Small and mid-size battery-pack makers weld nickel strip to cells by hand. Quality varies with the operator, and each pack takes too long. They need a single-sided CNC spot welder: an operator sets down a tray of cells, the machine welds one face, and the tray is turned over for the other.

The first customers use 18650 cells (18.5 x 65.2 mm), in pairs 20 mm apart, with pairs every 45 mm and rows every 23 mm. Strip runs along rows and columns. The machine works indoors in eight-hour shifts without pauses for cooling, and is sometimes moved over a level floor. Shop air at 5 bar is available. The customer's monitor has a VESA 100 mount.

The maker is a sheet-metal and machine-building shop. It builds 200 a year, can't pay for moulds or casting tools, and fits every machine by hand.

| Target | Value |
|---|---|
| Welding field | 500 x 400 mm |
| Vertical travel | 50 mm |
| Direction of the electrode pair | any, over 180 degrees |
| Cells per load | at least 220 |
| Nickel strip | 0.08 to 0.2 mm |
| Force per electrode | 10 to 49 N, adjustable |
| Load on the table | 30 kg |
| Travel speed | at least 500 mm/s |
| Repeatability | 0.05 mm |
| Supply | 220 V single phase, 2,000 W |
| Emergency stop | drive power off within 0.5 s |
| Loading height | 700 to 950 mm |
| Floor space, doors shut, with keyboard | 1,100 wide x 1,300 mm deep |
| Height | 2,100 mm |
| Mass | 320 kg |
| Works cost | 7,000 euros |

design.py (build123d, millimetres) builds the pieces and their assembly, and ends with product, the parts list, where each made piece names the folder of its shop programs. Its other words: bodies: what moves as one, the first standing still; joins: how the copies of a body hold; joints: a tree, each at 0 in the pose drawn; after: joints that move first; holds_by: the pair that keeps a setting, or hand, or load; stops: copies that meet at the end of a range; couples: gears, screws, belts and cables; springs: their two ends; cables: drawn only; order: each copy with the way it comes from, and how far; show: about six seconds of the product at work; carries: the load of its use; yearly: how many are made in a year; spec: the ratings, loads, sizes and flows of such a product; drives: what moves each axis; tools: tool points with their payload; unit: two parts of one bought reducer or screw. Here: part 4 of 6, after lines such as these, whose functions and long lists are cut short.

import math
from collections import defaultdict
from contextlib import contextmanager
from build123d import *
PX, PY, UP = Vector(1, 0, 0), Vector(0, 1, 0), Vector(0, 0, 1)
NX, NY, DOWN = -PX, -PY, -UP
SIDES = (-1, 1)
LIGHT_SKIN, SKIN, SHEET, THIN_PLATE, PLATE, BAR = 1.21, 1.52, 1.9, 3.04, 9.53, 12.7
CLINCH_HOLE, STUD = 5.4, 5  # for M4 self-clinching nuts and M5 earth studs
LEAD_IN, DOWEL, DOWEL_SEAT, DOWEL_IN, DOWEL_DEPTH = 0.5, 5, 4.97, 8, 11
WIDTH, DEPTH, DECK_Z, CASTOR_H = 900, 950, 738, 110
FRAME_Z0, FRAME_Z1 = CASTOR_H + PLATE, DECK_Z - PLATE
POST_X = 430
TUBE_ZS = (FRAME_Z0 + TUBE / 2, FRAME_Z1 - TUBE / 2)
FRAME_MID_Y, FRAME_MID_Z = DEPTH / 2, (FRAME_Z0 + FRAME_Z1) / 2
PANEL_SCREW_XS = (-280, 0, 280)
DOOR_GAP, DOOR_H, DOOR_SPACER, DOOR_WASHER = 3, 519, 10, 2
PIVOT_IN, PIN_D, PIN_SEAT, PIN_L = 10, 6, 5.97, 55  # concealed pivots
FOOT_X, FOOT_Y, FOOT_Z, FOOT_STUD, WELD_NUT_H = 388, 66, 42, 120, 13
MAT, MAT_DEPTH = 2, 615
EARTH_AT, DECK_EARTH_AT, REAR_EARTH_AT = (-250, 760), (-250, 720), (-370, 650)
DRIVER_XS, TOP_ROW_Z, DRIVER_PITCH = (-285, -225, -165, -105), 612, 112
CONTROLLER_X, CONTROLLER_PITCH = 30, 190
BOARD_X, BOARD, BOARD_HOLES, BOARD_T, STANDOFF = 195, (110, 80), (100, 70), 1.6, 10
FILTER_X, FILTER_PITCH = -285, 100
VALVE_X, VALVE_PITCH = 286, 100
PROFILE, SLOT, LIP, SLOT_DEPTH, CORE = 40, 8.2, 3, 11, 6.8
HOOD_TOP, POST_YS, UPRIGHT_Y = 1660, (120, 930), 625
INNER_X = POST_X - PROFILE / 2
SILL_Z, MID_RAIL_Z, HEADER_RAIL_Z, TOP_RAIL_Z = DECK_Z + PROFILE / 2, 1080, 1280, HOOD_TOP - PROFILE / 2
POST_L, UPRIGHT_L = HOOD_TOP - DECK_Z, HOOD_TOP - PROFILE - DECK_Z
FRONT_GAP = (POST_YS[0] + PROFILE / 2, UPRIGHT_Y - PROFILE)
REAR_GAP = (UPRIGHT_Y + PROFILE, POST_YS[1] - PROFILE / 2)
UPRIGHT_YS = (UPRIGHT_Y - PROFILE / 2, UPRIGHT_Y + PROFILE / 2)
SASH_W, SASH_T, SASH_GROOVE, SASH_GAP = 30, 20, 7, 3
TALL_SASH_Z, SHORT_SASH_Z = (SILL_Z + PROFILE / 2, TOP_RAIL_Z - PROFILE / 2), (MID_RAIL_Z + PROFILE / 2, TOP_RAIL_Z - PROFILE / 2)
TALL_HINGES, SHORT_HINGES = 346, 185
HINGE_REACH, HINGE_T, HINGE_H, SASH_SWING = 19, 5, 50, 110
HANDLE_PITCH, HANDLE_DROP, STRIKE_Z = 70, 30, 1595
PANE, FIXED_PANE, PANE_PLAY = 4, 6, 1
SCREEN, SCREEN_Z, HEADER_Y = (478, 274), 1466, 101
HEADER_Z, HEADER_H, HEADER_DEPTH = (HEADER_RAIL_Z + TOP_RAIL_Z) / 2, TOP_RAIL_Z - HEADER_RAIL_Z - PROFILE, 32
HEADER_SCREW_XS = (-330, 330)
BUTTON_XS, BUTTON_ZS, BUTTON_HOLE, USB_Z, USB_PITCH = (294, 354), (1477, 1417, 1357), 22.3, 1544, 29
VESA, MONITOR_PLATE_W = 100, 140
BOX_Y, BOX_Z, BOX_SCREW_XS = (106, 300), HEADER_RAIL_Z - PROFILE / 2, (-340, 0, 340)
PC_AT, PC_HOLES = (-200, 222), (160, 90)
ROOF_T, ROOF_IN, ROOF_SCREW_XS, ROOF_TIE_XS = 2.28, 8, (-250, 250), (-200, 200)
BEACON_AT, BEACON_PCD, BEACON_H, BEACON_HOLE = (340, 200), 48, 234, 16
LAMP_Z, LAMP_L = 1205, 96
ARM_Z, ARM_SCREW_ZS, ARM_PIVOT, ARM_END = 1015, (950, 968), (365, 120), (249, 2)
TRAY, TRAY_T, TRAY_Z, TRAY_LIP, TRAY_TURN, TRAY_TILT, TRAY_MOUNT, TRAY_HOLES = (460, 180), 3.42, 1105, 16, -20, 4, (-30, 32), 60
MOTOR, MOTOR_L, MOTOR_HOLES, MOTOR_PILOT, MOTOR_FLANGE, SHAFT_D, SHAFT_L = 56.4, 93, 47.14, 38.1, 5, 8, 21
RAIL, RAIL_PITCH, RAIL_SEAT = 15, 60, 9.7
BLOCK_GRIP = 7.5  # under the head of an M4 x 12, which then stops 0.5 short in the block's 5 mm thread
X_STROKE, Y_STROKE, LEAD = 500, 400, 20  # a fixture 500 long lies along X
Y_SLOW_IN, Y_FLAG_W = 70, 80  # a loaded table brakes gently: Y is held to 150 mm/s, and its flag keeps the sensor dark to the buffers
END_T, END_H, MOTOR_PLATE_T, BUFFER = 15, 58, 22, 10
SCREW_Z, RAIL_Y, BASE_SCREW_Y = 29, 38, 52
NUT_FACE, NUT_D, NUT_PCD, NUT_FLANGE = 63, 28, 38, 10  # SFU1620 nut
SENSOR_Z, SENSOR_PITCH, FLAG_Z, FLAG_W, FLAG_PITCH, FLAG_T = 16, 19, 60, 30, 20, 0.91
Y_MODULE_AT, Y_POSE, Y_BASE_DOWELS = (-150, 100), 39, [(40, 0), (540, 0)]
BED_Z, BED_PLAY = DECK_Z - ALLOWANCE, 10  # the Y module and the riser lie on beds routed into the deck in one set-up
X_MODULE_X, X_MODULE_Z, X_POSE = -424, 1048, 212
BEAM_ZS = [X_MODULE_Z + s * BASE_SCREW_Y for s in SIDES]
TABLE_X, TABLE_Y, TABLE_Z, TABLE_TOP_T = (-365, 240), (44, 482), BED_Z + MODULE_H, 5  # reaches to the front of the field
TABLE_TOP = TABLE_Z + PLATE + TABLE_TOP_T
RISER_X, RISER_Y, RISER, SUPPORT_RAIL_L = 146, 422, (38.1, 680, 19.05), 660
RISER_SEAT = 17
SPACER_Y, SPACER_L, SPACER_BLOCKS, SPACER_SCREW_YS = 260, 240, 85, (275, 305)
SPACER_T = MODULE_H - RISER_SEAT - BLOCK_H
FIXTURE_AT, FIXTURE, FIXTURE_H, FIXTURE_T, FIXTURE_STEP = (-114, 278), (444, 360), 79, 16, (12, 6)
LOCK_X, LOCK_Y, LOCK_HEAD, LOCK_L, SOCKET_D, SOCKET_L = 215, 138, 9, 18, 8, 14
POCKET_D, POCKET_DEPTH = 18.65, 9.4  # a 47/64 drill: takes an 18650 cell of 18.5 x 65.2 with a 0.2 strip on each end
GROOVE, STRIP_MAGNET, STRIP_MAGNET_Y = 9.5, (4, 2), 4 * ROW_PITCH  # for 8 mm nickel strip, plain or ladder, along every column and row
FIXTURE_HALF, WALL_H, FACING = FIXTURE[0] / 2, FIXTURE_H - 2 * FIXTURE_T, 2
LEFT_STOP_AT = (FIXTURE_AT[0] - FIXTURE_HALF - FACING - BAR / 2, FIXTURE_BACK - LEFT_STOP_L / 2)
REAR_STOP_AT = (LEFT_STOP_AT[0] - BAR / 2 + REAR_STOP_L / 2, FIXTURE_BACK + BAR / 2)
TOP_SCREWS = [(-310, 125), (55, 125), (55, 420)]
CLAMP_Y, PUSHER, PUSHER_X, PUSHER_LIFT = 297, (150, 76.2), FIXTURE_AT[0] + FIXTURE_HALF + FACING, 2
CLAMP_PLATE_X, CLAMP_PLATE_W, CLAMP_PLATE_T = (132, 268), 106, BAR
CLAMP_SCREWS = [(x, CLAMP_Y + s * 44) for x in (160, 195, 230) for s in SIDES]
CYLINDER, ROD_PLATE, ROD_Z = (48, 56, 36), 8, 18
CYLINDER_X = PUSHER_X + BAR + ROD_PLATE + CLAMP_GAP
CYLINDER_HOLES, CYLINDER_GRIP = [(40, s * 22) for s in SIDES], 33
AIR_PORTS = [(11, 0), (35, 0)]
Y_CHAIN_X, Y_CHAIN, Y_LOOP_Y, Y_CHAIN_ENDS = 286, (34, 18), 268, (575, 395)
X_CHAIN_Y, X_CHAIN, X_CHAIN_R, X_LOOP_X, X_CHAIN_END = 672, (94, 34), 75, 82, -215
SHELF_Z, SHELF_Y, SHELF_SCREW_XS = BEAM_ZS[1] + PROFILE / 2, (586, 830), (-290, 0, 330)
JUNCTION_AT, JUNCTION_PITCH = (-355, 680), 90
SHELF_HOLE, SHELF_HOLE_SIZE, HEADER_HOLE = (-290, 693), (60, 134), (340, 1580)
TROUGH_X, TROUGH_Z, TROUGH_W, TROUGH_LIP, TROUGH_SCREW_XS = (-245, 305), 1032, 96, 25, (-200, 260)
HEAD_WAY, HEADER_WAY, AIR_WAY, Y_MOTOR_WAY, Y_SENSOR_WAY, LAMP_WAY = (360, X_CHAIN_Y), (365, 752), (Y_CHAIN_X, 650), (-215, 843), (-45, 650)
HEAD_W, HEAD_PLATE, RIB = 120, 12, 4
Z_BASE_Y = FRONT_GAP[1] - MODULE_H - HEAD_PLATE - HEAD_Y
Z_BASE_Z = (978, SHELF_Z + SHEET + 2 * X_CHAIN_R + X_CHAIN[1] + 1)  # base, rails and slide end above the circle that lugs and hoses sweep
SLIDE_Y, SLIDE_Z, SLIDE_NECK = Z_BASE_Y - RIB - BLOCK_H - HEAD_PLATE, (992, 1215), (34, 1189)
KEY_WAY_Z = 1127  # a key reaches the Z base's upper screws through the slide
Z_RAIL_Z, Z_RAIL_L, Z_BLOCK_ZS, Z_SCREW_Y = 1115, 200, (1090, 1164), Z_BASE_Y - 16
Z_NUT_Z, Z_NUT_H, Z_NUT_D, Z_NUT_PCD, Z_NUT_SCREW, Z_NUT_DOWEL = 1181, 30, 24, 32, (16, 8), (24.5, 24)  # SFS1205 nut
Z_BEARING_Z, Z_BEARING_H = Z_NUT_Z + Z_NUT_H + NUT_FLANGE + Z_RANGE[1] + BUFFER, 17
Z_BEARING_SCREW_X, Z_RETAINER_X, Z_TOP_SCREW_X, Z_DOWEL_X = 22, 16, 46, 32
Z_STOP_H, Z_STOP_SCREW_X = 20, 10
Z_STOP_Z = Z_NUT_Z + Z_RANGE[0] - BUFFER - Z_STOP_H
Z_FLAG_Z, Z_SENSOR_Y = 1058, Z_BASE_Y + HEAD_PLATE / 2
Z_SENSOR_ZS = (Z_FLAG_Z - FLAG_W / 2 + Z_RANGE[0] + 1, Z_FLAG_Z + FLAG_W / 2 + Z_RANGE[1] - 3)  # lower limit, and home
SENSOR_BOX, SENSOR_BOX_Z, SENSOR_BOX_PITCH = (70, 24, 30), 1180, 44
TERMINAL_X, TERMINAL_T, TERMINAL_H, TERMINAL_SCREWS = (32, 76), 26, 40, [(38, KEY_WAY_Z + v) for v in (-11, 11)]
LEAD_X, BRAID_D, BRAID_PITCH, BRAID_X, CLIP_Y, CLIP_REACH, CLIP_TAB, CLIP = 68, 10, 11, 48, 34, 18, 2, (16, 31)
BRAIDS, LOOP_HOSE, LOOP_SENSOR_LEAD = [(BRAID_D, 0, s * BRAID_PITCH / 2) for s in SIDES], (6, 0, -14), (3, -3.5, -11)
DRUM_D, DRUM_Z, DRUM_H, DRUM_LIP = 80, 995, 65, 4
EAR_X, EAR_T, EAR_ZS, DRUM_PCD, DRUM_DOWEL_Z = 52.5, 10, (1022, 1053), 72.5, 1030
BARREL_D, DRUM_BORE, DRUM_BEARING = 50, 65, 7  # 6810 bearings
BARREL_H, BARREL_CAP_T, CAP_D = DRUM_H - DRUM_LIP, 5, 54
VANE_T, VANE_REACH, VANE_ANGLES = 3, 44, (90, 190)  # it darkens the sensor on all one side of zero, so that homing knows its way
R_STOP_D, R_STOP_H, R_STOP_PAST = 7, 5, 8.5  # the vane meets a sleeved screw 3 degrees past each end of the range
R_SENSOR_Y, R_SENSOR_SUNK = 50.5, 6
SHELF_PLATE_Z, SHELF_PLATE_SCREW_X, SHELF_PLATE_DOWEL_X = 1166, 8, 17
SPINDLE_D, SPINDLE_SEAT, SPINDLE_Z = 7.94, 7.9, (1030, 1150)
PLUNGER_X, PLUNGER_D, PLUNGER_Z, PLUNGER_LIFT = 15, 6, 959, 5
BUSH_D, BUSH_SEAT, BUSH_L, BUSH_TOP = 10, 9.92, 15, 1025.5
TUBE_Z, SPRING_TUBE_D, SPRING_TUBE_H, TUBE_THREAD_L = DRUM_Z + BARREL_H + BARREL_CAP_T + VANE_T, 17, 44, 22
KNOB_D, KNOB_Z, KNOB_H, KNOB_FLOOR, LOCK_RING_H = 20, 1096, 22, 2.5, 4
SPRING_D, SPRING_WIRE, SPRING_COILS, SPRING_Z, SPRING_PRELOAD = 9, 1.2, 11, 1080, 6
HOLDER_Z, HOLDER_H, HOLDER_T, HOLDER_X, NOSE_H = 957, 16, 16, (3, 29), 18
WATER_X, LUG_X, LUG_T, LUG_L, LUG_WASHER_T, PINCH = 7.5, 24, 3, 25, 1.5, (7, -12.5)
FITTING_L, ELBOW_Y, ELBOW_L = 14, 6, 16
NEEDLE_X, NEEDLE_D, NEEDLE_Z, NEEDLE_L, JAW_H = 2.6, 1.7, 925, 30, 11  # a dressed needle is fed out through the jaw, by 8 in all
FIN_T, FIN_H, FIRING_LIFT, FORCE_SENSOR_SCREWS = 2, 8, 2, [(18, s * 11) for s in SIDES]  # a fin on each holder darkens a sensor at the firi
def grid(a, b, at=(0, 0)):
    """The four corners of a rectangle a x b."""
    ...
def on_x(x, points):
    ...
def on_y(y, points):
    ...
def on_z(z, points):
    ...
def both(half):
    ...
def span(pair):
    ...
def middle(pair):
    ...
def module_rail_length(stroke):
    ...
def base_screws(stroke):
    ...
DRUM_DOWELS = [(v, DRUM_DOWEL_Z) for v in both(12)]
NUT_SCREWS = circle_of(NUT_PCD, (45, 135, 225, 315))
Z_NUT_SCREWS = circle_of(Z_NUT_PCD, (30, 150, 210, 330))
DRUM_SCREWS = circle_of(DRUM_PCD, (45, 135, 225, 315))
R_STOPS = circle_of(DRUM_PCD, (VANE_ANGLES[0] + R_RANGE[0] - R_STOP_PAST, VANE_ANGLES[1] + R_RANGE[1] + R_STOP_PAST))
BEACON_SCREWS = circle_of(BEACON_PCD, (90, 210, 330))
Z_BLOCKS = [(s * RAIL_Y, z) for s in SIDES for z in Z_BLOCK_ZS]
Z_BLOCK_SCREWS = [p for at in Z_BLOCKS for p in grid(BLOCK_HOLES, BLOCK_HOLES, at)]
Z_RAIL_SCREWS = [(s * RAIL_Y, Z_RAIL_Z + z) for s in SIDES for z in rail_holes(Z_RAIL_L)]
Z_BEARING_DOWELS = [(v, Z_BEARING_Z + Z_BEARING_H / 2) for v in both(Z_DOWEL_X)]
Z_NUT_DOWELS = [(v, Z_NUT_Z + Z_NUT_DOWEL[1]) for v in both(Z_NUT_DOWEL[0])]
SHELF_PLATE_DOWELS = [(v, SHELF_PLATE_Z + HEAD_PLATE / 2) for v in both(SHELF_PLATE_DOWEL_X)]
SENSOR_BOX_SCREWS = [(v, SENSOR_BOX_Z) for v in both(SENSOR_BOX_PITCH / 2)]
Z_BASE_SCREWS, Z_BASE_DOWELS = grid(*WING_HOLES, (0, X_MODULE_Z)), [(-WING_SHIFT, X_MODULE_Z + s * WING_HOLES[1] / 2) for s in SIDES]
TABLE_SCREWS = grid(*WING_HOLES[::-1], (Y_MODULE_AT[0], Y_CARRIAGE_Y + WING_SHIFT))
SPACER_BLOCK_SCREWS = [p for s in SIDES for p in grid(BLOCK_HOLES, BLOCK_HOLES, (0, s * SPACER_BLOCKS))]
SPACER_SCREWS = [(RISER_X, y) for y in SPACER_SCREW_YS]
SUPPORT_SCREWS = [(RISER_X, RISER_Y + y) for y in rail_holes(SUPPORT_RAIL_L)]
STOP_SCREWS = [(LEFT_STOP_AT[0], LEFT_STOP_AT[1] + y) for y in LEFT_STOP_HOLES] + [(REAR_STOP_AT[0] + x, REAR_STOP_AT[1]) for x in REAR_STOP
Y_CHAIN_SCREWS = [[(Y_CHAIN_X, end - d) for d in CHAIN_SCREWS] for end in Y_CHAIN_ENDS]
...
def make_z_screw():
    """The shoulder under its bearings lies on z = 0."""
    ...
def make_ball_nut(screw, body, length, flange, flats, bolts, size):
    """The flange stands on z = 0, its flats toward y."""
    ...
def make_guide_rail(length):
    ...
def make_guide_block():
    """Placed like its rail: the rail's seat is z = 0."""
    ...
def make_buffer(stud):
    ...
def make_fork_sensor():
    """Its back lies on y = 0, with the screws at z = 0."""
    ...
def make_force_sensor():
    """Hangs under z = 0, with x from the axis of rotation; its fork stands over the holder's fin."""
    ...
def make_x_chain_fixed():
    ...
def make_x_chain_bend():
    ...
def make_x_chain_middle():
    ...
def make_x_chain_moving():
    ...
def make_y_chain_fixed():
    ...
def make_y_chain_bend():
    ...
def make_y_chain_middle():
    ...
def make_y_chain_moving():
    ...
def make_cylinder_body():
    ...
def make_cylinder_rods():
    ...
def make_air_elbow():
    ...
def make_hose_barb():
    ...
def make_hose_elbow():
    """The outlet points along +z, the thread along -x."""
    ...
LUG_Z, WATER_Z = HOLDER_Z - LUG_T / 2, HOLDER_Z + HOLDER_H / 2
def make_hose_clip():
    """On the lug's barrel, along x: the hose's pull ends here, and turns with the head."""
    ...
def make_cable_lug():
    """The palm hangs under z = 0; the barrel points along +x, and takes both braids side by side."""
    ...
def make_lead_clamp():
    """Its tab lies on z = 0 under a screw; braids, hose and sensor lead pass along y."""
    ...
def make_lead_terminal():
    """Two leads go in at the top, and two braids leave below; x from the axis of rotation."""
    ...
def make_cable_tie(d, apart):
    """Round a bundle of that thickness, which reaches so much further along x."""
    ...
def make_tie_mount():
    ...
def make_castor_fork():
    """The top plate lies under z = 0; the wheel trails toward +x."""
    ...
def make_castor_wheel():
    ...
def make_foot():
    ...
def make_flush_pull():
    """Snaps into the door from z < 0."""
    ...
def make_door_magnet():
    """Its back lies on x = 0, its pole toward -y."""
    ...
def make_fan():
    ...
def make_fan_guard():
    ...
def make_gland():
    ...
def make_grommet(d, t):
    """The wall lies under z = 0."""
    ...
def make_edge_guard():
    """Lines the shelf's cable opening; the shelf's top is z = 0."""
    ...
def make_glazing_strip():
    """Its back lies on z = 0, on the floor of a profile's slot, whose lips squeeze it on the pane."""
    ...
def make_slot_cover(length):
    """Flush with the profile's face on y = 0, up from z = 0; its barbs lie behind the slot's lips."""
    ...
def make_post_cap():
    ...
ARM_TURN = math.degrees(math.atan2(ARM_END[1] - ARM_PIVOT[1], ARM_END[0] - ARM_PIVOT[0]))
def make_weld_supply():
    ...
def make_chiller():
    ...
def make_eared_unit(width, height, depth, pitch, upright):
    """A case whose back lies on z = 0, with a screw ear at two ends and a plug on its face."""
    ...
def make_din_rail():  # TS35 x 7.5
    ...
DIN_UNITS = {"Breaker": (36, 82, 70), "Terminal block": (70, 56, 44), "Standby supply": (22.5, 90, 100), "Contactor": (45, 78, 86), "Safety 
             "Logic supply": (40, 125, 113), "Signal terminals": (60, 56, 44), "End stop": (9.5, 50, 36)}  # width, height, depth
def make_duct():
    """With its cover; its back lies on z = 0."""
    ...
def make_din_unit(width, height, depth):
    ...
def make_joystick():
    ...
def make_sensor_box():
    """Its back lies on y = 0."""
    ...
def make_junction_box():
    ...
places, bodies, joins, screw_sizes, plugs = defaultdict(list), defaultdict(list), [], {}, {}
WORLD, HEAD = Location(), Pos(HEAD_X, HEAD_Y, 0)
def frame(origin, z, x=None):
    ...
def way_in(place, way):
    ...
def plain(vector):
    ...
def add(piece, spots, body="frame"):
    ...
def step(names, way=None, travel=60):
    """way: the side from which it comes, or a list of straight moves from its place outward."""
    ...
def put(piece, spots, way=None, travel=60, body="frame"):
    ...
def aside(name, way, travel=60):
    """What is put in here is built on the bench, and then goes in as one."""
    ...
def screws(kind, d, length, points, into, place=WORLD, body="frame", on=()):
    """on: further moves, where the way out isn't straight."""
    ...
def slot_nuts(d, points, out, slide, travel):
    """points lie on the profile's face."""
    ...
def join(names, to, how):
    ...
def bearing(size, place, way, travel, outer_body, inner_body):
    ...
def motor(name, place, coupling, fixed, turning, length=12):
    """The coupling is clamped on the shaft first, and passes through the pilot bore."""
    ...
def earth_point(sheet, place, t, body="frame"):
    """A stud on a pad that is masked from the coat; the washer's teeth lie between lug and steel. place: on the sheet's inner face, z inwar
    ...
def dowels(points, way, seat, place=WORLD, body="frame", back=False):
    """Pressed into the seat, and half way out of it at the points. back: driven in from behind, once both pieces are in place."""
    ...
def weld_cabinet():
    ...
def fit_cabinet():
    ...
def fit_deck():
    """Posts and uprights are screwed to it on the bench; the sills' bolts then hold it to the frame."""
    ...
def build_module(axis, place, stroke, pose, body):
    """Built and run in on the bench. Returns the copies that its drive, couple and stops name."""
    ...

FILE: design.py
def build_table():
    riser_top = BED_Z + RISER_SEAT
    lengthwise = lambda y: frame((RISER_X, y, riser_top), UP, PY)
    put("Riser", Pos(RISER_X, RISER_Y, BED_Z), UP)
    put("Support rail", lengthwise(RISER_Y), UP)
    screws(CAP, 4, 35, on_z(riser_top + RAIL_SEAT, SUPPORT_SCREWS), DOWN)
    with aside("support carriage", NY, 330):
        bar = Pos(RISER_X, SPACER_Y, TABLE_Z - SPACER_T)
        put("Spacer bar", bar, body="table")
        put("Guide block", [lengthwise(SPACER_Y + v) for v in both(SPACER_BLOCKS)], DOWN, 30, "table")
        screws(CAP, 4, 12, on_z(BLOCK_GRIP, SPACER_BLOCK_SCREWS), DOWN, bar, "table")
    with aside("table", UP):
        put("Table plate", Pos(0, 0, TABLE_Z), body="table")
        put("Table top", Pos(0, 0, TABLE_Z + PLATE), UP, body="table")
        screws(SUNK, 4, 12, on_z(TABLE_TOP, TOP_SCREWS), DOWN, body="table")
        put("Rear stop", Pos(*REAR_STOP_AT, TABLE_TOP), UP, body="table")
        stop = put("Left stop", Pos(*LEFT_STOP_AT, TABLE_TOP) * Rot(0, 0, 90), UP, body="table")
        join(put("Stop facing", frame((LEFT_STOP_AT[0] + BAR / 2, LEFT_STOP_AT[1], TABLE_TOP), PX, PY), PX, 20, "table"), stop, "glue")
        screws(CAP, 5, 25, on_z(TABLE_Z, STOP_SCREWS), UP, body="table")
    screws(SUNK, 6, 20, on_z(TABLE_Z + PLATE, TABLE_SCREWS), DOWN, body="table")
    screws(BUTTON, 6, 20, on_z(TABLE_Z + PLATE, SPACER_SCREWS), DOWN, body="table")
    put("Clamp plate", Pos(0, CLAMP_Y, TABLE_TOP), UP, body="table")
    screws(CAP, 5, 25, on_z(TABLE_TOP + CLAMP_PLATE_T, CLAMP_SCREWS), DOWN, body="table")
    with aside("clamp", UP, 100):
        step(add("Cylinder body", CLAMP, "table") + add("Cylinder rods", CLAMP, "pusher"))
        face = Pos(PUSHER_X, CLAMP_Y, TABLE_TOP)
        pusher = put("Pusher", face, NX, 20, "pusher")
        screws(SUNK, 5, 20, on_x(0, PUSHER_SCREWS[:2]), PX, face, "pusher")
        join(put("Pusher facing", face * frame((0, 0, 0), NX, NY), NX, 20, "pusher"), pusher, "glue")
    screws(CAP, 4, 45, on_z(CYLINDER_GRIP, CYLINDER_HOLES), DOWN, CLAMP, "table")
    put("Air elbow", [CLAMP * Pos(*port, CYLINDER[2]) for port in AIR_PORTS], UP, 20, "table")
    loop = frame((Y_CHAIN_X, Y_LOOP_Y, DECK_Z + MAT), UP, NY)
    step(add("Y chain fixed", loop) + add("Y chain bend", loop, "y chain") + add("Y chain middle", loop, "y chain run") + add("Y chain moving", loop, "table"), PX)
    screws(BUTTON, 4, 12, on_z(DECK_Z + MAT + 2, Y_CHAIN_SCREWS[0]), DOWN)
    screws(BUTTON, 4, 10, on_z(TABLE_Z + PLATE + 2, Y_CHAIN_SCREWS[1]), DOWN, body="table")


def fixture_plate(place, way):
    """way: the side from which it comes. Its magnets hold the strips, also when it is turned over."""
    inward = way_in(place, UP)
    with aside(f"fixture plate {len(places['Fixture plate']) + 1}", way, 40):
        plate, = put("Fixture plate", place, body="table")
        join(put("Guide pin", [place * Pos(*p, FIXTURE_STEP[1]) for p in GUIDES], inward, 20, "table"), plate, "glue")
        join(put("Strip magnet", [place * Pos(*p, FIXTURE_T - POCKET_DEPTH - STRIP_MAGNET[1]) for p in STRIP_MAGNETS], inward, 15, "table"), plate, "glue")
    put("Fixture screw", [place * frame(p, DOWN) for p in on_z(FIXTURE_STEP[1], LOCKS)], way, LOCK_L + 8, "table")
    return plate


def load_fixture():
    centre = Pos(*FIXTURE_AT, TABLE_TOP + FIXTURE_H / 2)
    with aside("fixture", NY, 400):
        for s in SIDES:
            place = centre * Pos(s * LOCK_X, 0, -WALL_H / 2) * Rot(0, 0, 90 - 90 * s)
            wall, = put("Fixture wall", place, PX * s, 30, "table")
            for z, way in ((0, DOWN), (WALL_H, UP)):
                join(put("Fixture socket", [place * frame((0, y, z), -way) for y in both(LOCK_Y)], way, 20, "table"), wall, "glue")
        low = fixture_plate(centre * Pos(0, 0, -FIXTURE_H / 2), DOWN)
        fixture_plate(centre * Rot(180, 0, 0) * Pos(0, 0, -FIXTURE_H / 2), UP)
    join([low], "Table top-1", "rests")


def cross_rail(name, y, z, way, nuts):
    """nuts: (size, side of the rail, xs)."""
    with aside(name, way):
        put("Cross rail", frame((-INNER_X, y, z), PX, PY))
        for d, out, xs in nuts:
            slot_nuts(d, [Vector(x, y, z) + out * (PROFILE / 2) for x in xs], out, PX, INNER_X - min(xs) + 20)
    for s in SIDES:
        screws(CAP, 8, 45, [(s * (WIDTH / 2 - SLOT_DEPTH), y, z)], NX * s)


def sashes(side):
    """Name, gap, opening and the hinges' half distance of both doors on that side."""
    word = "left" if side < 0 else "right"
    return [(f"{word} front window", FRONT_GAP, TALL_SASH_Z, TALL_HINGES), (f"{word} rear window", REAR_GAP, SHORT_SASH_Z, SHORT_HINGES)]


def hinge_axis(side, gap):
    return (side * (WIDTH / 2 + HINGE_T), gap[1] + PROFILE / 2 - HINGE_REACH)


def latch_y(gap):
    return gap[0] + SASH_GAP + SASH_W / 2


def build_bridge():
    for s in SIDES:
        put("Rear post", Pos(s * POST_X, POST_YS[1], DECK_Z) * Rot(0, 0, 90 - 90 * s), UP)
        screws(CAP, 8, 45, [(s * (WIDTH / 2 - SLOT_DEPTH), POST_YS[1], SILL_Z)], NX * s)
        for _, gap, opening, hinges in sashes(s):
            slot_nuts(5, [(s * WIDTH / 2, gap[1] + PROFILE / 2, middle(opening) + h) for h in both(hinges)], PX * s, UP, 840)
    with aside("rear panel", PY):
        earth_point(put("Rear panel", frame((0, DEPTH - SKIN, FRAME_MID_Z), PY, PX)), REAR_EARTH, LIGHT_SKIN)
    screws(BUTTON, 5, 10, [(x, DEPTH - SKIN + LIGHT_SKIN, z) for x in PANEL_SCREW_XS for z in TUBE_ZS], NY)
    for s in SIDES:
        with aside(f"low pane {s}", UP, 920):
            pane = put("Low pane", frame((s * POST_X, middle(REAR_GAP), middle((SILL_Z, MID_RAIL_Z))), PX, PY))
            for z, way in ((SILL_Z, UP), (MID_RAIL_Z, DOWN)):
                join(put("Glazing strip", frame(Vector(s * POST_X, middle(REAR_GAP), z) + way * (PROFILE / 2 - SLOT_DEPTH), way, PX), -way, 20), pane, "clamp")
        with aside(f"middle rail {s}", UP, 620):
            put("Short rail", frame((s * POST_X, REAR_GAP[0], MID_RAIL_Z), PY, PX))
            screws(BUTTON, 8, 20, [(s * POST_X, REAR_GAP[0] - LIP, MID_RAIL_Z)], PY)
            screws(BUTTON, 8, 20, [(s * POST_X, REAR_GAP[1] + LIP, MID_RAIL_Z)], NY)
    module_xs = sorted({X_MODULE_X + u for u, _ in base_screws(X_STROKE)})
    cross_rail("lower beam", UPRIGHT_YS[0], BEAM_ZS[0], PY, [(5, NY, module_xs)])
    cross_rail("upper beam", UPRIGHT_YS[0], BEAM_ZS[1], PY, [(5, NY, module_xs), (5, UP, SHELF_SCREW_XS), (5, PY, TROUGH_SCREW_XS)])
    put("Cable trough", Pos(0, UPRIGHT_Y, 0), PY)
    screws(BUTTON, 5, 10, [(x, UPRIGHT_Y + LIGHT_SKIN, BEAM_ZS[1]) for x in TROUGH_SCREW_XS], NY)
    with aside("shelf", UP):
        shelf = put("Shelf", Pos(0, 0, SHELF_Z))
        join(put("Clinch nut", [frame(p, DOWN) for p in on_z(SHELF_Z, SHELF_NUTS)], DOWN, 15), shelf[0], "press")
        join(put("Edge guard", Pos(*SHELF_HOLE, SHELF_Z + SHEET), UP, 15), shelf, "snap")
        join(put("Shelf grommet", Pos(*HEADER_WAY, SHELF_Z + SHEET), UP, 15), shelf, "snap")
    screws(BUTTON, 5, 10, [(x, UPRIGHT_YS[0], SHELF_Z + SHEET) for x in SHELF_SCREW_XS], DOWN)
    put("Junction box", Pos(*JUNCTION_AT, SHELF_Z + SHEET), UP)
    screws(CAP, 4, 10, [(JUNCTION_AT[0], JUNCTION_AT[1] + v, SHELF_Z + SHEET + 5) for v in both(JUNCTION_PITCH / 2)], DOWN)
    loop = Pos(X_LOOP_X, X_CHAIN_Y, SHELF_Z + SHEET)
    step(add("X chain fixed", loop) + add("X chain bend", loop, "x chain") + add("X chain middle", loop, "x chain run") + add("X chain moving", loop, "x carriage"), UP, 140)
    screws(BUTTON, 4, 8, on_z(SHELF_Z + SHEET + 2, X_CHAIN_SCREWS[0]), DOWN)
    for at, out, to in TIE_MOUNTS:
        join(put("Tie mount", frame(at, out), out, 10), to, "glue")


def build_z_axis():
    fixed, moving, turning = "x carriage", "z slide", "z screw"
    rib, back, top = Z_BASE_Y - RIB, SLIDE_Y + HEAD_PLATE, Z_BASE_Z[1]
    on_rib = lambda x, z: HEAD * frame((x, rib, z), NY, UP)
    on_axis = lambda z: HEAD * Pos(0, Z_SCREW_Y, z)
    with aside("z base", NY):
        base, = put("Z base", HEAD * Pos(0, Z_BASE_Y, 0), body=fixed)
        dowels([(v, Z_SENSOR_Y, top) for v in both(Z_DOWEL_X)], UP, base, HEAD, fixed)
        put("Sensor box", HEAD * Pos(0, Z_BASE_Y + HEAD_PLATE, SENSOR_BOX_Z), PY, 20, fixed)
        screws(CAP, 4, 16, on_y(Z_BASE_Y + HEAD_PLATE + 5, SENSOR_BOX_SCREWS), NY, HEAD, fixed)
    screws(CAP, 6, 16, on_y(Z_BASE_Y + 6.5, Z_BASE_SCREWS), PY, HEAD, fixed)
    put("Z rail", [on_rib(v, Z_RAIL_Z) for v in both(RAIL_Y)], NY, body=fixed)
    screws(CAP, 4, 16, on_y(rib - RAIL_SEAT, Z_RAIL_SCREWS), PY, HEAD, fixed)
    stop = put("Z stop", on_axis(Z_STOP_Z), NY, 40, fixed)
    screws(CAP, 5, 30, [(v, Z_STOP_FRONT + Z_STOP_SUNK, Z_STOP_H / 2) for v in both(Z_STOP_SCREW_X)], PY, on_axis(Z_STOP_Z), fixed)
    low = put("Buffer ring", on_axis(Z_STOP_Z + Z_STOP_H), UP, 15, fixed)
    join(low, stop, "glue")
    with aside("z slide", UP, 320):
        slide, = put("Slide", HEAD * Pos(0, SLIDE_Y, 0), body=moving)
        dowels(on_y(SLIDE_Y, DRUM_DOWELS + SHELF_PLATE_DOWELS), NY, slide, HEAD, moving)
        dowels(on_y(back, Z_NUT_DOWELS), PY, slide, HEAD, moving)
        put("Guide block", [on_rib(x, z) for x, z in Z_BLOCKS], PY, 30, moving)
        screws(CAP, 4, 12, on_y(back - BLOCK_GRIP, Z_BLOCK_SCREWS), PY, HEAD, moving)
        put("Z nut bracket", on_axis(Z_NUT_Z), PY, 30, moving)
        screws(CAP, 5, 16, [(v, SLIDE_Y + 5.5, Z_NUT_Z + Z_NUT_SCREW[1]) for v in both(Z_NUT_SCREW[0])], PY, HEAD, moving)
        put("Motor shelf", HEAD * Pos(0, 0, SHELF_PLATE_Z), NY, 30, moving)
        screws(CAP, 5, 16, [(v, back - 5.5, SHELF_PLATE_Z + HEAD_PLATE / 2) for v in both(SHELF_PLATE_SCREW_X)], NY, HEAD, moving)
    face = Z_BEARING_Z + Z_BEARING_H
    screw, nut = step(add("Z ball screw", on_axis(face - 14), turning) + add("Z ball nut", on_axis(Z_NUT_Z + Z_NUT_H), moving), UP, 180)
    screws(CAP, 4, 20, on_z(Z_NUT_H + NUT_FLANGE, Z_NUT_SCREWS), DOWN, on_axis(Z_NUT_Z), moving)
    with aside("z bearing block", UP, 90):
        housing = put("Z bearing block", on_axis(Z_BEARING_Z), body=fixed)
        high = put("Buffer ring", on_axis(Z_BEARING_Z - BUFFER), DOWN, 15, fixed)
    join(high, housing, "glue")
    dowels(on_y(Z_BASE_Y, Z_BEARING_DOWELS), NY, base, HEAD, fixed, back=True)
    screws(CAP, 5, 20, [(v, Z_BASE_Y + HEAD_PLATE, Z_BEARING_Z + Z_BEARING_H / 2) for v in both(Z_BEARING_SCREW_X)], NY, HEAD, fixed)
    for z in (face - 14, face - 7):
        bearing("708", on_axis(z), UP, 70, fixed, turning)
    put("Lock nut M8", on_axis(face), UP, 50, turning)
    put("Z retainer", on_axis(face), UP, 50, fixed)
    screws(CAP, 3, 10, [(v, 0, THIN_PLATE) for v in both(Z_RETAINER_X)], DOWN, on_axis(face), fixed)
    put("Z top plate", on_axis(top), UP, body=fixed)
    screws(CAP, 5, 20, [(v, Z_SENSOR_Y, top + PLATE) for v in both(Z_TOP_SCREW_X)], DOWN, HEAD, fixed)
    screws(CAP, 4, 14, on_z(top + PLATE, X_CHAIN_SCREWS[1]), DOWN, body=fixed)
    pair, clamp = motor("Z motor", on_axis(top + PLATE) * frame((0, 0, 0), DOWN, NX), "Z coupling", fixed, turning)
    join(clamp, screw, "clamp")
    for z in Z_SENSOR_ZS:
        sensor = HEAD * frame((HEAD_W / 2, Z_SENSOR_Y, z), NY, UP)
        put("Fork sensor", sensor, PX, 20, fixed)
        screws(BUTTON, 3, 8, [(v, -3, 0) for v in both(SENSOR_PITCH / 2)], PY, sensor, fixed)
    flag = HEAD * frame((HEAD_W / 2, SLIDE_Y + HEAD_PLATE / 2, Z_FLAG_Z), NY, UP)
    put("Flag", flag, NY, 40, moving)
    screws(BUTTON, 3, 6, [(v, -FLAG_T, 0) for v in both(FLAG_PITCH / 2)], PY, flag, moving)
    for s in SIDES:
        put("Lead terminal", HEAD * Pos(0, SLIDE_Y - TERMINAL_T / 2, KEY_WAY_Z) * Rot(0, 0, 90 - 90 * s), NY, 30, moving)
        screws(CAP, 4, 35, [(s * x, SLIDE_Y - TERMINAL_T, z) for x, z in TERMINAL_SCREWS], PY, HEAD, moving)
    return {"motor": pair, "screw": screw, "nut": nut, "stops": [[nut] + low, [nut] + high], "at": plain(on_axis(face).position)}

def build_head():
    fixed, turning = "z slide", "spindle"
    at = lambda z, x=0: HEAD * Pos(x, 0, z)
    with aside("head", NY, 120):
        put("Drum", at(DRUM_Z), body=fixed)
        upper = bearing("6810", at(DRUM_Z + BARREL_H - DRUM_BEARING), DOWN, 70, fixed, turning)
        put("Bearing sleeve", at(DRUM_Z + DRUM_BEARING), DOWN, 70, fixed)
        lower = bearing("6810", at(DRUM_Z), DOWN, 20, fixed, turning)
        put("Drum ring", at(DRUM_Z - THIN_PLATE), DOWN, 20, fixed)
        screws(SUNK, 3, 10, on_z(DRUM_Z - THIN_PLATE, DRUM_SCREWS), UP, HEAD, fixed)
        with aside("barrel", DOWN, 170):
            barrel = put("Barrel", at(DRUM_Z), body=turning)
            join(put("Bush", [at(BUSH_TOP - BUSH_L, x) for x in both(PLUNGER_X)], UP, 60, turning), barrel[0], "press")
            join(put("Bush", [at(DRUM_Z - 3, x) for x in both(PLUNGER_X)], DOWN, 60, turning), barrel[0], "press")
            spindle = put("Spindle", at(SPINDLE_Z[0]), UP, 40, turning)
            for s in SIDES:
                sensor = at(DRUM_Z - 3) * Rot(0, 0, 90 - 90 * s)
                put("Force sensor", sensor, DOWN, 40, turning)
                screws(BUTTON, 3, 10, on_z(-2, FORCE_SENSOR_SCREWS), UP, sensor, turning)
        join(spindle + upper[1:] + lower[1:], barrel[0], "press")
        put("Barrel cap", at(DRUM_Z + BARREL_H), UP, 110, turning)
        put("Home vane", at(TUBE_Z - VANE_T), UP, 110, turning)
        put("Stop sleeve", [HEAD * Pos(*p, DRUM_Z + DRUM_H) for p in R_STOPS], UP, 15, fixed)
        screws(CAP, 3, 12, on_z(DRUM_Z + DRUM_H + R_STOP_H, R_STOPS), DOWN, HEAD, fixed)
        put("Fork sensor", R_SENSOR, PY, 25, fixed)
        screws(BUTTON, 3, 8, [(v, -3, 0) for v in both(SENSOR_PITCH / 2)], PY, R_SENSOR, fixed)
        for s, word in zip(SIDES, ("Left", "Right")):
            body, x = f"{word.lower()} plunger", s * PLUNGER_X
            with aside(body, UP, 120):
                rod = put("Plunger", at(PLUNGER_Z, x), body=body)
                join(put("Spring seat", at(BUSH_TOP, x), UP, 20, body), rod, "press")
            put("Spring tube", at(TUBE_Z, x), UP, 90, turning)
            put("Lock ring", at(KNOB_Z - LOCK_RING_H, x), UP, 30, f"{word.lower()} lock")
            put("Plunger spring", at(SPRING_Z, x), UP, 50, turning)
            put("Force knob", at(KNOB_Z, x), UP, 30, f"{word.lower()} knob")
            with aside(f"{word.lower()} holder", DOWN, 30):
                clamp = put(f"{word} holder", at(HOLDER_Z), body=body)
                join(put("Needle", at(NEEDLE_Z, s * NEEDLE_X), DOWN, 20, body), clamp, "clamp")
                screws(CAP, 3, 14, [(s * PINCH[0], -HOLDER_T / 2, HOLDER_Z + PINCH[1])], PY, HEAD, body)
                put("Hose barb", HEAD * frame((s * WATER_X, HOLDER_T / 2, WATER_Z), PY, UP), PY, 12, body)
                put("Hose elbow", HEAD * frame((s * WATER_X, -HOLDER_T / 2 - ELBOW_Y, WATER_Z), PX * s, NY), NY, 12, body)
                lug = put("Cable lug", at(HOLDER_Z, s * LUG_X) * Rot(0, 0, 90 - 90 * s), DOWN, 20, body)
                put("Conical washer", at(HOLDER_Z - LUG_T - LUG_WASHER_T, s * LUG_X), DOWN, 20, body)
                screws(CAP, 6, 14, [(s * LUG_X, 0, HOLDER_Z - LUG_T - LUG_WASHER_T)], UP, HEAD, body)
                join(put("Hose clip", at(LUG_Z, s * (LUG_X + LUG_L - 5)), PX * s, 15, body), lug, "clamp")
            screws(SET, 4, 5, [(x, HOLDER_T / 2 - 0.02, WATER_Z)], NY, HEAD, body)
    put("Lead clamp", [HEAD * frame((s * EAR_X, SLIDE_Y - EAR_T, EAR_ZS[1]), NY, PX * s + UP) for s in SIDES], NY, 30, fixed)
    screws(CAP, 5, 20, [(x, SLIDE_Y - EAR_T - tab, z) for x in both(EAR_X) for z, tab in zip(EAR_ZS, (0, CLIP_TAB))], PY, HEAD, fixed)
    pair, clamp = motor("Motor", at(SHELF_PLATE_Z + HEAD_PLATE) * frame((0, 0, 0), DOWN, NY), "R coupling", fixed, turning)
    join(clamp, spindle, "clamp")
    return pair


def hang_sash(side, body, gap, opening, hinges):
    x, z, tall = side * POST_X + side * (PROFILE - SASH_T) / 2, middle(opening), gap == FRONT_GAP
    front, rear = latch_y(gap), gap[1] - SASH_GAP - SASH_W / 2
    rails = [z + v for v in both(span(opening) / 2 - SASH_GAP - SASH_W / 2)]
    outside = Pos(side * WIDTH / 2, front, z - (0 if tall else HANDLE_DROP)) * Rot(0, 90 - 90 * side, 0)
    with aside(body, PX * side):
        put("Tall hinge stile" if tall else "Short hinge stile", frame((x, rear, z), UP, NY), body=body)
        put("Long sash rail" if tall else "Short sash rail", [frame((x, middle(gap), h), PY, way) for h, way in zip(rails, (UP, DOWN))], NY, body=body)
        screws(CAP, 5, 35, [(x, rear + SASH_W / 2 - 6, h) for h in rails], NY, body=body)
        put("Tall pane" if tall else "Short pane", frame((x, middle(gap), z - PANE_PLAY), PX, PY), NY, span(gap), body)
        latch = put("Tall pull stile" if tall else "Short handle stile", frame((x, front, z), UP, PY), NY, body=body)
        screws(CAP, 5, 35, [(x, front - SASH_W / 2 + 6, h) for h in rails], PY, body=body)
        join(put("Strike", Pos(x - side * (SASH_T + 1.5) / 2, front, STRIKE_Z), NX * side, 10, body), latch, "glue")
        put("Finger pull" if tall else "Handle", outside, PX * side, 20, body)
        screws(*((SUNK, 5, 12) if tall else (CAP, 5, 16)), [(4 if tall else 8, 0, v) for v in both(HANDLE_PITCH / 2)], NX, outside, body)
    for h in both(hinges):
        pin = Pos(*hinge_axis(side, gap), z + h) * Rot(0, 90 - 90 * side, 0)
        _, leaf = step(add("Fixed leaf", pin) + add("Door leaf", pin, body), PX * side, 20)
        screws(SUNK, 5, 12, [(0, HINGE_REACH, 0)], NX, pin)
        screws(SUNK, 5, 12, [(0, -HINGE_REACH, 0)], NX, pin, body)
    catch = Pos(side * INNER_X, front, TOP_RAIL_Z) * Rot(0, 0, 90 - 90 * side)
    magnet = put("Sash catch", catch, NX * side, 30)
    screws(BUTTON, 5, 12, [(-5, 0, 0)], PX, catch)
    post = ("Left upright-1", "Right upright-1", "Rear post-1", "Rear post-2")[(side > 0) + 2 * (not tall)]
    return [magnet + [f"Strike-{len(places['Strike'])}"], [leaf, post]]


def close_hood():
    """Returns the pairs that stop each window, shut and open."""
    slot_nuts(5, [(-INNER_X, POST_YS[0], LAMP_Z + v) for v in both(LAMP_L / 2 - 7)], PX, UP, 520)
    slot_nuts(6, [(INNER_X, POST_YS[0], z) for z in ARM_SCREW_ZS], NX, UP, 740)
    for s in SIDES:
        with aside(f"top rail {s}", UP):
            put("Top side rail", frame((s * POST_X, FRONT_GAP[0], TOP_RAIL_Z), PY, PX))
            slot_nuts(5, [(s * POST_X, middle(POST_YS), HOOD_TOP)], UP, PY, 420)
            slot_nuts(5, [(s * INNER_X, latch_y(gap), TOP_RAIL_Z) for gap in (FRONT_GAP, REAR_GAP)], NX * s, NY, 580)
            screws(BUTTON, 8, 20, [(s * POST_X, FRONT_GAP[0] - LIP, TOP_RAIL_Z)], PY)
            screws(BUTTON, 8, 20, [(s * POST_X, REAR_GAP[1] + LIP, TOP_RAIL_Z)], NY)
        screws(CAP, 8, 45, [(s * POST_X, y, HOOD_TOP - SLOT_DEPTH) for y in UPRIGHT_YS], DOWN)
    cross_rail("header rail", POST_YS[0], HEADER_RAIL_Z, NY, [(5, UP, HEADER_SCREW_XS), (5, PY, both(VESA / 2)), (5, DOWN, BOX_SCREW_XS)])
    cross_rail("front top rail", POST_YS[0], TOP_RAIL_Z, NY, [(5, DOWN, HEADER_SCREW_XS), (5, PY, both(VESA / 2)), (5, UP, ROOF_SCREW_XS)])
    cross_rail("rear top rail", POST_YS[1], TOP_RAIL_Z, PY, [(5, UP, ROOF_SCREW_XS)])
    for k, post in enumerate(("Front post", "Rear post")):
        join(put("Post cap", [Pos(s * POST_X, POST_YS[k], HOOD_TOP) for s in SIDES], UP, 20), [f"{post}-1", f"{post}-2"], "press")
    join(put("Post strip", [Pos(s * POST_X, POST_YS[0] - PROFILE / 2, DECK_Z + MAT) for s in SIDES], NY, 10), ["Front post-1", "Front post-2"], "snap")
    join(put("Rail strip", [frame((-INNER_X, POST_YS[0] - PROFILE / 2, z), PX, DOWN) for z in (HEADER_RAIL_Z, TOP_RAIL_Z)], NY, 10), ["Cross rail-3", "Cross rail-4"], "snap")
    put("Header panel", frame((0, HEADER_Y, HEADER_Z), PY, PX), NY)
    for s in SIDES:
        screws(BUTTON, 5, 10, [(x, POST_YS[0], HEADER_Z + s * (HEADER_H / 2 - SKIN)) for x in HEADER_SCREW_XS], UP * s)
    switches = [(x, z) for z in BUTTON_ZS for x in BUTTON_XS]
    for piece, (x, z) in zip(("Selector", "Selector", "Manual button", "Reset button", "Start button", "Stop button"), switches):
        put(piece, frame((x, HEADER_Y, z), NY, PX), NY, 55)
    put("Nut M22", [frame((x, HEADER_Y + SKIN, z), PY, PX) for x, z in switches], PY, 55)
    put("USB socket", [frame((x, HEADER_Y + SKIN, USB_Z), PY, PX) for x in BUTTON_XS], PY, 30)
    screws(BUTTON, 3, 8, [(x + v, HEADER_Y, USB_Z) for x in BUTTON_XS for v in both(USB_PITCH / 2)], PY)
    behind = FRONT_GAP[0] + SHEET
    with aside("monitor", PY):
        put("Monitor", frame((0, HEADER_Y + SKIN, SCREEN_Z), PY, PX))
        put("Monitor plate", frame((0, behind, HEADER_Z), NY, PX), PY)
        screws(BUTTON, 4, 10, on_y(behind, grid(VESA, VESA, (0, SCREEN_Z))), NY)
    screws(BUTTON, 5, 10, on_y(behind, grid(VESA, TOP_RAIL_Z - HEADER_RAIL_Z, (0, HEADER_Z))), NY)
    with aside("header box", [PY * 45, UP * 430]):
        box = put("Header box", Pos(0, 0, BOX_Z))
        join(put("Header grommet", frame((HEADER_HOLE[0], BOX_Y[1], HEADER_HOLE[1]), PY), PY, 15), box, "snap")
        put("PC", Pos(*PC_AT, BOX_Z), NY, 200)
        screws(BUTTON, 4, 10, on_z(BOX_Z - SKIN, grid(*PC_HOLES, PC_AT)), UP)
    screws(BUTTON, 5, 10, [(x, POST_YS[0], BOX_Z - SKIN) for x in BOX_SCREW_XS], UP)
    lamp = Pos(-INNER_X, POST_YS[0], LAMP_Z)
    put("Lamp", lamp, PX, 30)
    screws(BUTTON, 5, 12, [(4, 0, v) for v in both(LAMP_L / 2 - 7)], NX, lamp)
    stops = {body: hang_sash(s, body, *sizes) for s in SIDES for body, *sizes in sashes(s)}
    roof = put("Roof", Pos(0, 0, HOOD_TOP), UP)
    screws(BUTTON, 5, 10, on_z(HOOD_TOP + ROOF_T, ROOF_SCREWS), DOWN)
    screws(TAPPING, 4.2, 9.5, [(x, BOX_Y[1] - 14, HOOD_TOP + ROOF_T) for x in ROOF_TIE_XS], DOWN)
    beacon = Pos(*BEACON_AT, HOOD_TOP + ROOF_T)
    join(put("Roof grommet", beacon, UP, 15), roof, "snap")
    put("Beacon", beacon, UP)
    screws(TAPPING, 4.2, 13, on_z(4, BEACON_SCREWS), DOWN, beacon)
    return stops


def sided(side, vector):
    return Vector(side * vector.X, vector.Y, vector.Z)


def in_loop(side, line, k):
    """The place of that line at a point of the braids' loop: z along it, x toward the hose."""
    (_, outward, rearward), (at, way, across) = line, [sided(side, Vector(v)) for v in LOOP[k]]
    way = way.normalized()
    return HEAD * frame(at, way, across - way * across.dot(way)) * Pos(-rearward, -side * outward, 0)


def fit_tray():
    bracket = Pos(INNER_X, POST_YS[0], ARM_Z)
    step(add("Arm bracket", bracket) + add("Tray arm", Pos(*ARM_PIVOT, ARM_Z) * Rot(0, 0, ARM_TURN)) + add("Arm head", TRAY_AT * Pos(*TRAY_MOUNT, 0)), NX, 30)
    screws(CAP, 6, 14, [(-5, 0, z - ARM_Z) for z in ARM_SCREW_ZS], PX, bracket)
    tray = put("Tray", TRAY_AT, UP, 30)
    screws(SUNK, 3, 10, on_z(TRAY_T, grid(TRAY_HOLES, TRAY_HOLES, TRAY_MOUNT)), DOWN, TRAY_AT)
    join(put("Keyboard", TRAY_AT * Pos(-84, -23, TRAY_T), UP, 30), tray, "rests")
    pad = put("Mouse pad", TRAY_AT * Pos(147, 7, TRAY_T), UP, 30)
    join(pad, tray, "rests")
    join(put("Mouse", TRAY_AT * Pos(163, -36, TRAY_T + 3) * Rot(0, 0, 55), UP, 30), pad, "rests")


CLAMP = Pos(CYLINDER_X, CLAMP_Y, TABLE_TOP + CLAMP_PLATE_T)
TRAY_AT = Pos(*ARM_END, TRAY_Z) * Rot(0, 0, TRAY_TURN) * Rot(TRAY_TILT, 0, 0) * Pos(-TRAY_MOUNT[0], -TRAY_MOUNT[1], 0)
PLUG_AT = (-630, 300)
DECK_EARTH, REAR_EARTH = frame((*DECK_EARTH_AT, FRAME_Z1), DOWN, PX), frame((REAR_EARTH_AT[0], DEPTH - SKIN, REAR_EARTH_AT[1]), NY, DOWN)
R_SENSOR = HEAD * frame((0, R_SENSOR_Y, DRUM_Z + DRUM_H - R_SENSOR_SUNK), NY, NX)
X_MODULE, Y_MODULE = frame((X_MODULE_X, FRONT_GAP[1], X_MODULE_Z), NY, PX), frame((*Y_MODULE_AT, BED_Z), UP, PY)
TIE_MOUNTS = [((140, 612, SHELF_Z + SHEET), UP, "Shelf-1"), ((325, 815, SHELF_Z + SHEET), UP, "Shelf-1"), ((225, REAR_GAP[1], SILL_Z), NY, "Rear sill-1"), ((-INNER_X, POST_YS[1], 805), PX, "Rear post-1")]
# Each pair of braids hangs in a loop beside the drum, with its hose and its sensor's lead tied along it. At the tie and below it: place, way, and the hose's side
LOOP = [((96, -18, 1031), (-1, -11, 2), (-1, 0, 6)), ((85, -76, 992), (0, -1, -10), (-7, -2, 0)), ((90, -38, 951), (-1, 12, 0), (-10, 0, 1))]  # the slack for the head's turn lies toward the front
AIR_TIE = (209, 381, 916)

weld_cabinet()
fit_cabinet()
fit_deck()
y_drive = build_module("Y", Y_MODULE, Y_STROKE, Y_POSE, "table")
build_table()
build_bridge()
x_drive = build_module("X", X_MODULE, X_STROKE, X_POSE, "x carriage")
z_drive = build_z_axis()
r_motor = build_head()
window_stops = close_hood()
load_fixture()
fit_tray()
put("Mains plug", Pos(*PLUG_AT, 0), UP)
put("Cable tie", [in_loop(s, BRAIDS[1], 0) for s in SIDES], NY, 60, "z slide")
put("Hose tie", frame(AIR_TIE, PX, UP), UP, 20, "table")


def copies(piece, shape):
    return [place * shape for place in places[piece]]


def screw_copies(piece):
    return copies(piece, make_screw(*screw_sizes[piece]))


if __name__ == "__main__":
    assembly = Compound(children=[
        *copies("Front tube", make_front_tube()),  # Front tube
        *copies("Leg", make_leg()),  # Leg
        *copies("Lower side tube", make_lower_side_tube()),  # Lower side tube
        *copies("Cross tube", make_cross_tube()),  # Cross tube
        *copies("Castor plate", make_castor_plate()),  # Castor plate
        *copies("Weld nut", make_nut(16, 24, WELD_NUT_H)),  # Weld nut
        *copies("Mullion", make_mullion()),  # Mullion
        *copies("Floor", make_floor()),  # Floor
        *copies("Earth stud", make_stud(STUD, 12)),  # Earth stud
        *copies("Earth lug", make_earth_lug()),  # Earth lug
        *copies("Toothed washer", make_ring(10, 5.3, 0.6)),  # Toothed washer
        *copies("Nut M5", make_nut(5, 8, 4.7)),  # Nut M5
        *copies("Upper side tube", make_upper_side_tube()),  # Upper side tube
        *copies("Fascia", make_fascia()),  # Fascia
        *copies("Side panel", make_side_panel()),  # Side panel
        *copies("Fan panel", make_fan_panel()),  # Fan panel
        *copies("Rivet nut M5", make_rivet_nut(5)),  # Rivet nut M5
        *copies("Rivet nut M8", make_rivet_nut(8)),  # Rivet nut M8
        *copies("Castor fork", make_castor_fork()),  # Castor fork
        *copies("Castor wheel", make_castor_wheel()),  # Castor wheel
        *copies("Foot", make_foot()),  # Foot
        *copies("Nut M16", make_nut(16, 24, 14.8)),  # Nut M16
        *copies("Back plate", make_back_plate()),  # Back plate
        *copies("Standoff", make_ring(4.2, 3, STANDOFF)),  # Standoff
        *copies("Clinch nut", make_clinch_nut()),  # Clinch nut
        *copies("Output board", make_output_board()),  # Output board
        *copies("Driver", make_eared_unit(34, 100, 76, DRIVER_PITCH, upright=True)),  # Driver
        *copies("Controller", make_eared_unit(176, 110, 32, CONTROLLER_PITCH, upright=False)),  # Controller
        *copies("Mains filter", make_eared_unit(52, 86, 42, FILTER_PITCH, upright=True)),  # Mains filter
        *copies("Clamp valve", make_eared_unit(50, 86, 45, VALVE_PITCH, upright=True)),  # Clamp valve
        *copies("DIN rail", make_din_rail()),  # DIN rail
        *copies("End stop", make_din_unit(*DIN_UNITS["End stop"])),  # End stop
        *copies("Signal terminals", make_din_unit(*DIN_UNITS["Signal terminals"])),  # Signal terminals
        *copies("Logic supply", make_din_unit(*DIN_UNITS["Logic supply"])),  # Logic supply
        *copies("Motor supply", make_din_unit(*DIN_UNITS["Motor supply"])),  # Motor supply
        *copies("Safety relay", make_din_unit(*DIN_UNITS["Safety relay"])),  # Safety relay
        *copies("Contactor", make_din_unit(*DIN_UNITS["Contactor"])),  # Contactor
        *copies("Terminal block", make_din_unit(*DIN_UNITS["Terminal block"])),  # Terminal block
        *copies("Breaker", make_din_unit(*DIN_UNITS["Breaker"])),  # Breaker
        *copies("Standby supply", make_din_unit(*DIN_UNITS["Standby supply"])),  # Standby supply
        *copies("Duct", make_duct()),  # Duct
        *copies("Cable gland", make_gland()),  # Cable gland
        *copies("Nut M20", make_nut(20, 26, 6)),  # Nut M20
        *copies("Air inlet", make_gland()),  # Air inlet
        *copies("Fan", make_fan()),  # Fan
        *copies("Fan guard", make_fan_guard()),  # Fan guard
        *copies("Nut M4", make_nut(4, 7, 3.2)),  # Nut M4
        *copies("Weld supply", make_weld_supply()),  # Weld supply
        *copies("Chiller", make_chiller()),  # Chiller
        *copies("Joystick", make_joystick()),  # Joystick
        *copies("Door magnet", make_door_magnet()),  # Door magnet
        *copies("Door spacer", make_ring(12, 6.2, DOOR_SPACER)),  # Door spacer
        *copies("Cabinet door", make_cabinet_door()),  # Cabinet door
        *copies("Strike angle", make_strike_angle()),  # Strike angle
        *copies("Flush pull", make_flush_pull()),  # Flush pull
        *copies("Door washer", make_ring(12, 6.2, DOOR_WASHER)),  # Door washer
        *copies("Door pin", make_dowel(PIN_D, PIN_L)),  # Door pin
        *copies("Deck", make_deck()),  # Deck
        *copies("Mat", make_mat()),  # Mat
        *copies("Grommet 12", make_grommet(12, PLATE)),  # Grommet 12
        *copies("Grommet 44", make_grommet(44, PLATE)),  # Grommet 44
        *copies("Grommet 90", make_grommet(90, PLATE)),  # Grommet 90
        *copies("Y base", make_y_base()),  # Y base
        *copies("Fork sensor", make_fork_sensor()),  # Fork sensor
        *copies("Y rail", make_guide_rail(module_rail_length(Y_STROKE))),  # Y rail
        *copies("Carriage", make_carriage()),  # Carriage
        *copies("Guide block", make_guide_block()),  # Guide block
        *copies("Dowel", make_dowel(DOWEL, 2 * DOWEL_IN)),  # Dowel
        *copies("Flag", make_flag()),  # Flag
        *copies("Y flag", make_flag(Y_FLAG_W)),  # Y flag
        *copies("Y ball screw", make_module_screw(Y_STROKE)),  # Y ball screw
        *copies("Y ball nut", make_ball_nut(16, NUT_D, 48, 48, 40, NUT_SCREWS, 5)),  # Y ball nut
        *copies("Bearing block", make_bearing_block()),  # Bearing block
        *copies("Stud buffer", make_buffer(stud=True)),  # Stud buffer
        *copies("Bearing 7001 outer", make_outer_ring("7001")),  # Bearing 7001 outer
        *copies("Bearing 7001 inner", make_inner_ring("7001")),  # Bearing 7001 inner
        *copies("Lock nut M12", make_lock_nut(12, 17, 21)),  # Lock nut M12
        *copies("Retainer", make_retainer()),  # Retainer
        *copies("Motor plate", make_motor_plate()),  # Motor plate
        *copies("Motor case", make_motor_case(MOTOR_L)),  # Motor case
        *copies("Motor rotor", make_motor_rotor()),  # Motor rotor
        *copies("Coupling", make_coupling(10)),  # Coupling
        *copies("Bearing 6000 outer", make_outer_ring("6000")),  # Bearing 6000 outer
        *copies("Bearing 6000 inner", make_inner_ring("6000")),  # Bearing 6000 inner
        *copies("Idle plate", make_idle_plate()),  # Idle plate
        *copies("Buffer", make_buffer(stud=False)),  # Buffer
        *copies("Y cover", make_y_cover()),  # Y cover
        *copies("Riser", make_riser()),  # Riser
        *copies("Support rail", make_guide_rail(SUPPORT_RAIL_L)),  # Support rail
        *copies("Spacer bar", make_spacer_bar()),  # Spacer bar
        *copies("Table plate", make_table_plate()),  # Table plate
        *copies("Table top", make_table_top()),  # Table top
        *copies("Rear stop", make_rear_stop()),  # Rear stop
        *copies("Left stop", make_left_stop()),  # Left stop
        *copies("Stop facing", make_stop_facing()),  # Stop facing
        *copies("Clamp plate", make_clamp_plate()),  # Clamp plate
        *copies("Cylinder body", make_cylinder_body()),  # Cylinder body
        *copies("Cylinder rods", make_cylinder_rods()),  # Cylinder rods
        *copies("Pusher", make_pusher()),  # Pusher
        *copies("Pusher facing", make_pusher_facing()),  # Pusher facing
        *copies("Air elbow", make_air_elbow()),  # Air elbow
        *copies("Y chain fixed", make_y_chain_fixed()),  # Y chain fixed
        *copies("Y chain bend", make_y_chain_bend()),  # Y chain bend
        *copies("Y chain middle", make_y_chain_middle()),  # Y chain middle
        *copies("Y chain moving", make_y_chain_moving()),  # Y chain moving
        *copies("Left upright", make_left_upright()),  # Left upright
        *copies("Front post", make_front_post()),  # Front post
        *copies("Front sill", make_front_sill()),  # Front sill
        *copies("Short sill", make_short_sill()),  # Short sill
        *copies("Rear sill", make_rear_sill()),  # Rear sill
        *copies("Short rail", make_short_rail()),  # Short rail
        *copies("Rear post", make_rear_post()),  # Rear post
        *copies("Slot nut M5", make_slot_nut(5)),  # Slot nut M5
        *copies("Right upright", make_right_upright()),  # Right upright
        *copies("Cross rail", make_cross_rail()),  # Cross rail
        *copies("Rear panel", make_rear_panel()),  # Rear panel
        *copies("Low pane", make_low_pane()),  # Low pane
        *copies("Glazing strip", make_glazing_strip()),  # Glazing strip
        *copies("Shelf", make_shelf()),  # Shelf
        *copies("Cable trough", make_cable_trough()),  # Cable trough
        *copies("Tie mount", make_tie_mount()),  # Tie mount
        *copies("Edge guard", make_edge_guard()),  # Edge guard
        *copies("Shelf grommet", make_grommet(44, SHEET)),  # Shelf grommet
        *copies("Junction box", make_junction_box()),  # Junction box
        *copies("X chain fixed", make_x_chain_fixed()),  # X chain fixed
        *copies("X chain bend", make_x_chain_bend()),  # X chain bend
        *copies("X chain middle", make_x_chain_middle()),  # X chain middle
        *copies("X chain moving", make_x_chain_moving()),  # X chain moving
        *copies("X base", make_x_base()),  # X base
        *copies("X rail", make_guide_rail(module_rail_length(X_STROKE))),  # X rail
        *copies("X ball screw", make_module_screw(X_STROKE)),  # X ball screw
        *copies("X ball nut", make_ball_nut(16, NUT_D, 48, 48, 40, NUT_SCREWS, 5)),  # X ball nut
        *copies("X cover", make_x_cover()),  # X cover
        *copies("Z base", make_z_base()),  # Z base
        *copies("Sensor box", make_sensor_box()),  # Sensor box
        *copies("Z rail", make_guide_rail(Z_RAIL_L)),  # Z rail
        *copies("Z stop", make_z_stop()),  # Z stop
        *copies("Buffer ring", make_ring(23, 13, BUFFER)),  # Buffer ring
        *copies("Slide", make_slide()),  # Slide
        *copies("Z nut bracket", make_z_nut_bracket()),  # Z nut bracket
        *copies("Motor shelf", make_motor_shelf()),  # Motor shelf
        *copies("Z ball screw", make_z_screw()),  # Z ball screw
        *copies("Z ball nut", make_ball_nut(12, Z_NUT_D, Z_NUT_H, 40, 30, Z_NUT_SCREWS, 4)),  # Z ball nut
        *copies("Z bearing block", make_z_bearing_block()),  # Z bearing block
        *copies("Bearing 708 outer", make_outer_ring("708")),  # Bearing 708 outer
        *copies("Bearing 708 inner", make_inner_ring("708")),  # Bearing 708 inner
        *copies("Lock nut M8", make_lock_nut(8, 12, 16)),  # Lock nut M8
        *copies("Z retainer", make_z_retainer()),  # Z retainer
        *copies("Z top plate", make_z_top_plate()),  # Z top plate
        *copies("Z motor case", make_motor_case(MOTOR_L + BRAKE_L)),  # Z motor case
        *copies("Z motor rotor", make_motor_rotor()),  # Z motor rotor
        *copies("Z coupling", make_coupling(6.35)),  # Z coupling
        *copies("Lead clamp", make_lead_clamp()),  # Lead clamp
        *copies("Lead terminal", make_lead_terminal()),  # Lead terminal
        *copies("Cable tie", make_cable_tie(BRAID_D, 17.5)),  # Cable tie
        *copies("Hose tie", make_cable_tie(13, 2)),  # Hose tie
        *copies("Drum", make_drum()),  # Drum
        *copies("Bearing 6810 outer", make_outer_ring("6810")),  # Bearing 6810 outer
        *copies("Bearing 6810 inner", make_inner_ring("6810")),  # Bearing 6810 inner
        *copies("Bearing sleeve", make_bearing_sleeve()),  # Bearing sleeve

        *copies("Drum ring", make_drum_ring()),  # Drum ring
        *copies("Barrel", make_barrel()),  # Barrel
        *copies("Bush", make_ring(BUSH_D, PLUNGER_D, BUSH_L)),  # Bush
        *copies("Spindle", make_spindle()),  # Spindle
        *copies("Barrel cap", make_barrel_cap()),  # Barrel cap
        *copies("Home vane", make_home_vane()),  # Home vane
        *copies("Stop sleeve", make_ring(R_STOP_D, 3.1, R_STOP_H)),  # Stop sleeve
        *copies("Force sensor", make_force_sensor()),  # Force sensor
        *copies("Plunger", make_plunger()),  # Plunger
        *copies("Spring seat", make_spring_seat()),  # Spring seat
        *copies("Spring tube", make_spring_tube()),  # Spring tube
        *copies("Lock ring", make_lock_ring()),  # Lock ring
        *copies("Plunger spring", make_plunger_spring()),  # Plunger spring
        *copies("Force knob", make_force_knob()),  # Force knob
        *copies("Left holder", make_left_holder()),  # Left holder
        *copies("Needle", make_needle()),  # Needle
        *copies("Hose barb", make_hose_barb()),  # Hose barb
        *copies("Hose elbow", make_hose_elbow()),  # Hose elbow
        *copies("Hose clip", make_hose_clip()),  # Hose clip
        *copies("Cable lug", make_cable_lug()),  # Cable lug
        *copies("Conical washer", make_ring(14, 6.4, LUG_WASHER_T)),  # Conical washer
        *copies("Right holder", make_right_holder()),  # Right holder
        *copies("R coupling", make_coupling(SPINDLE_D)),  # R coupling
        *copies("Slot nut M6", make_slot_nut(6)),  # Slot nut M6
        *copies("Top side rail", make_top_side_rail()),  # Top side rail
        *copies("Post cap", make_post_cap()),  # Post cap
        *copies("Post strip", make_slot_cover(POST_L - MAT)),  # Post strip
        *copies("Rail strip", make_slot_cover(2 * INNER_X)),  # Rail strip
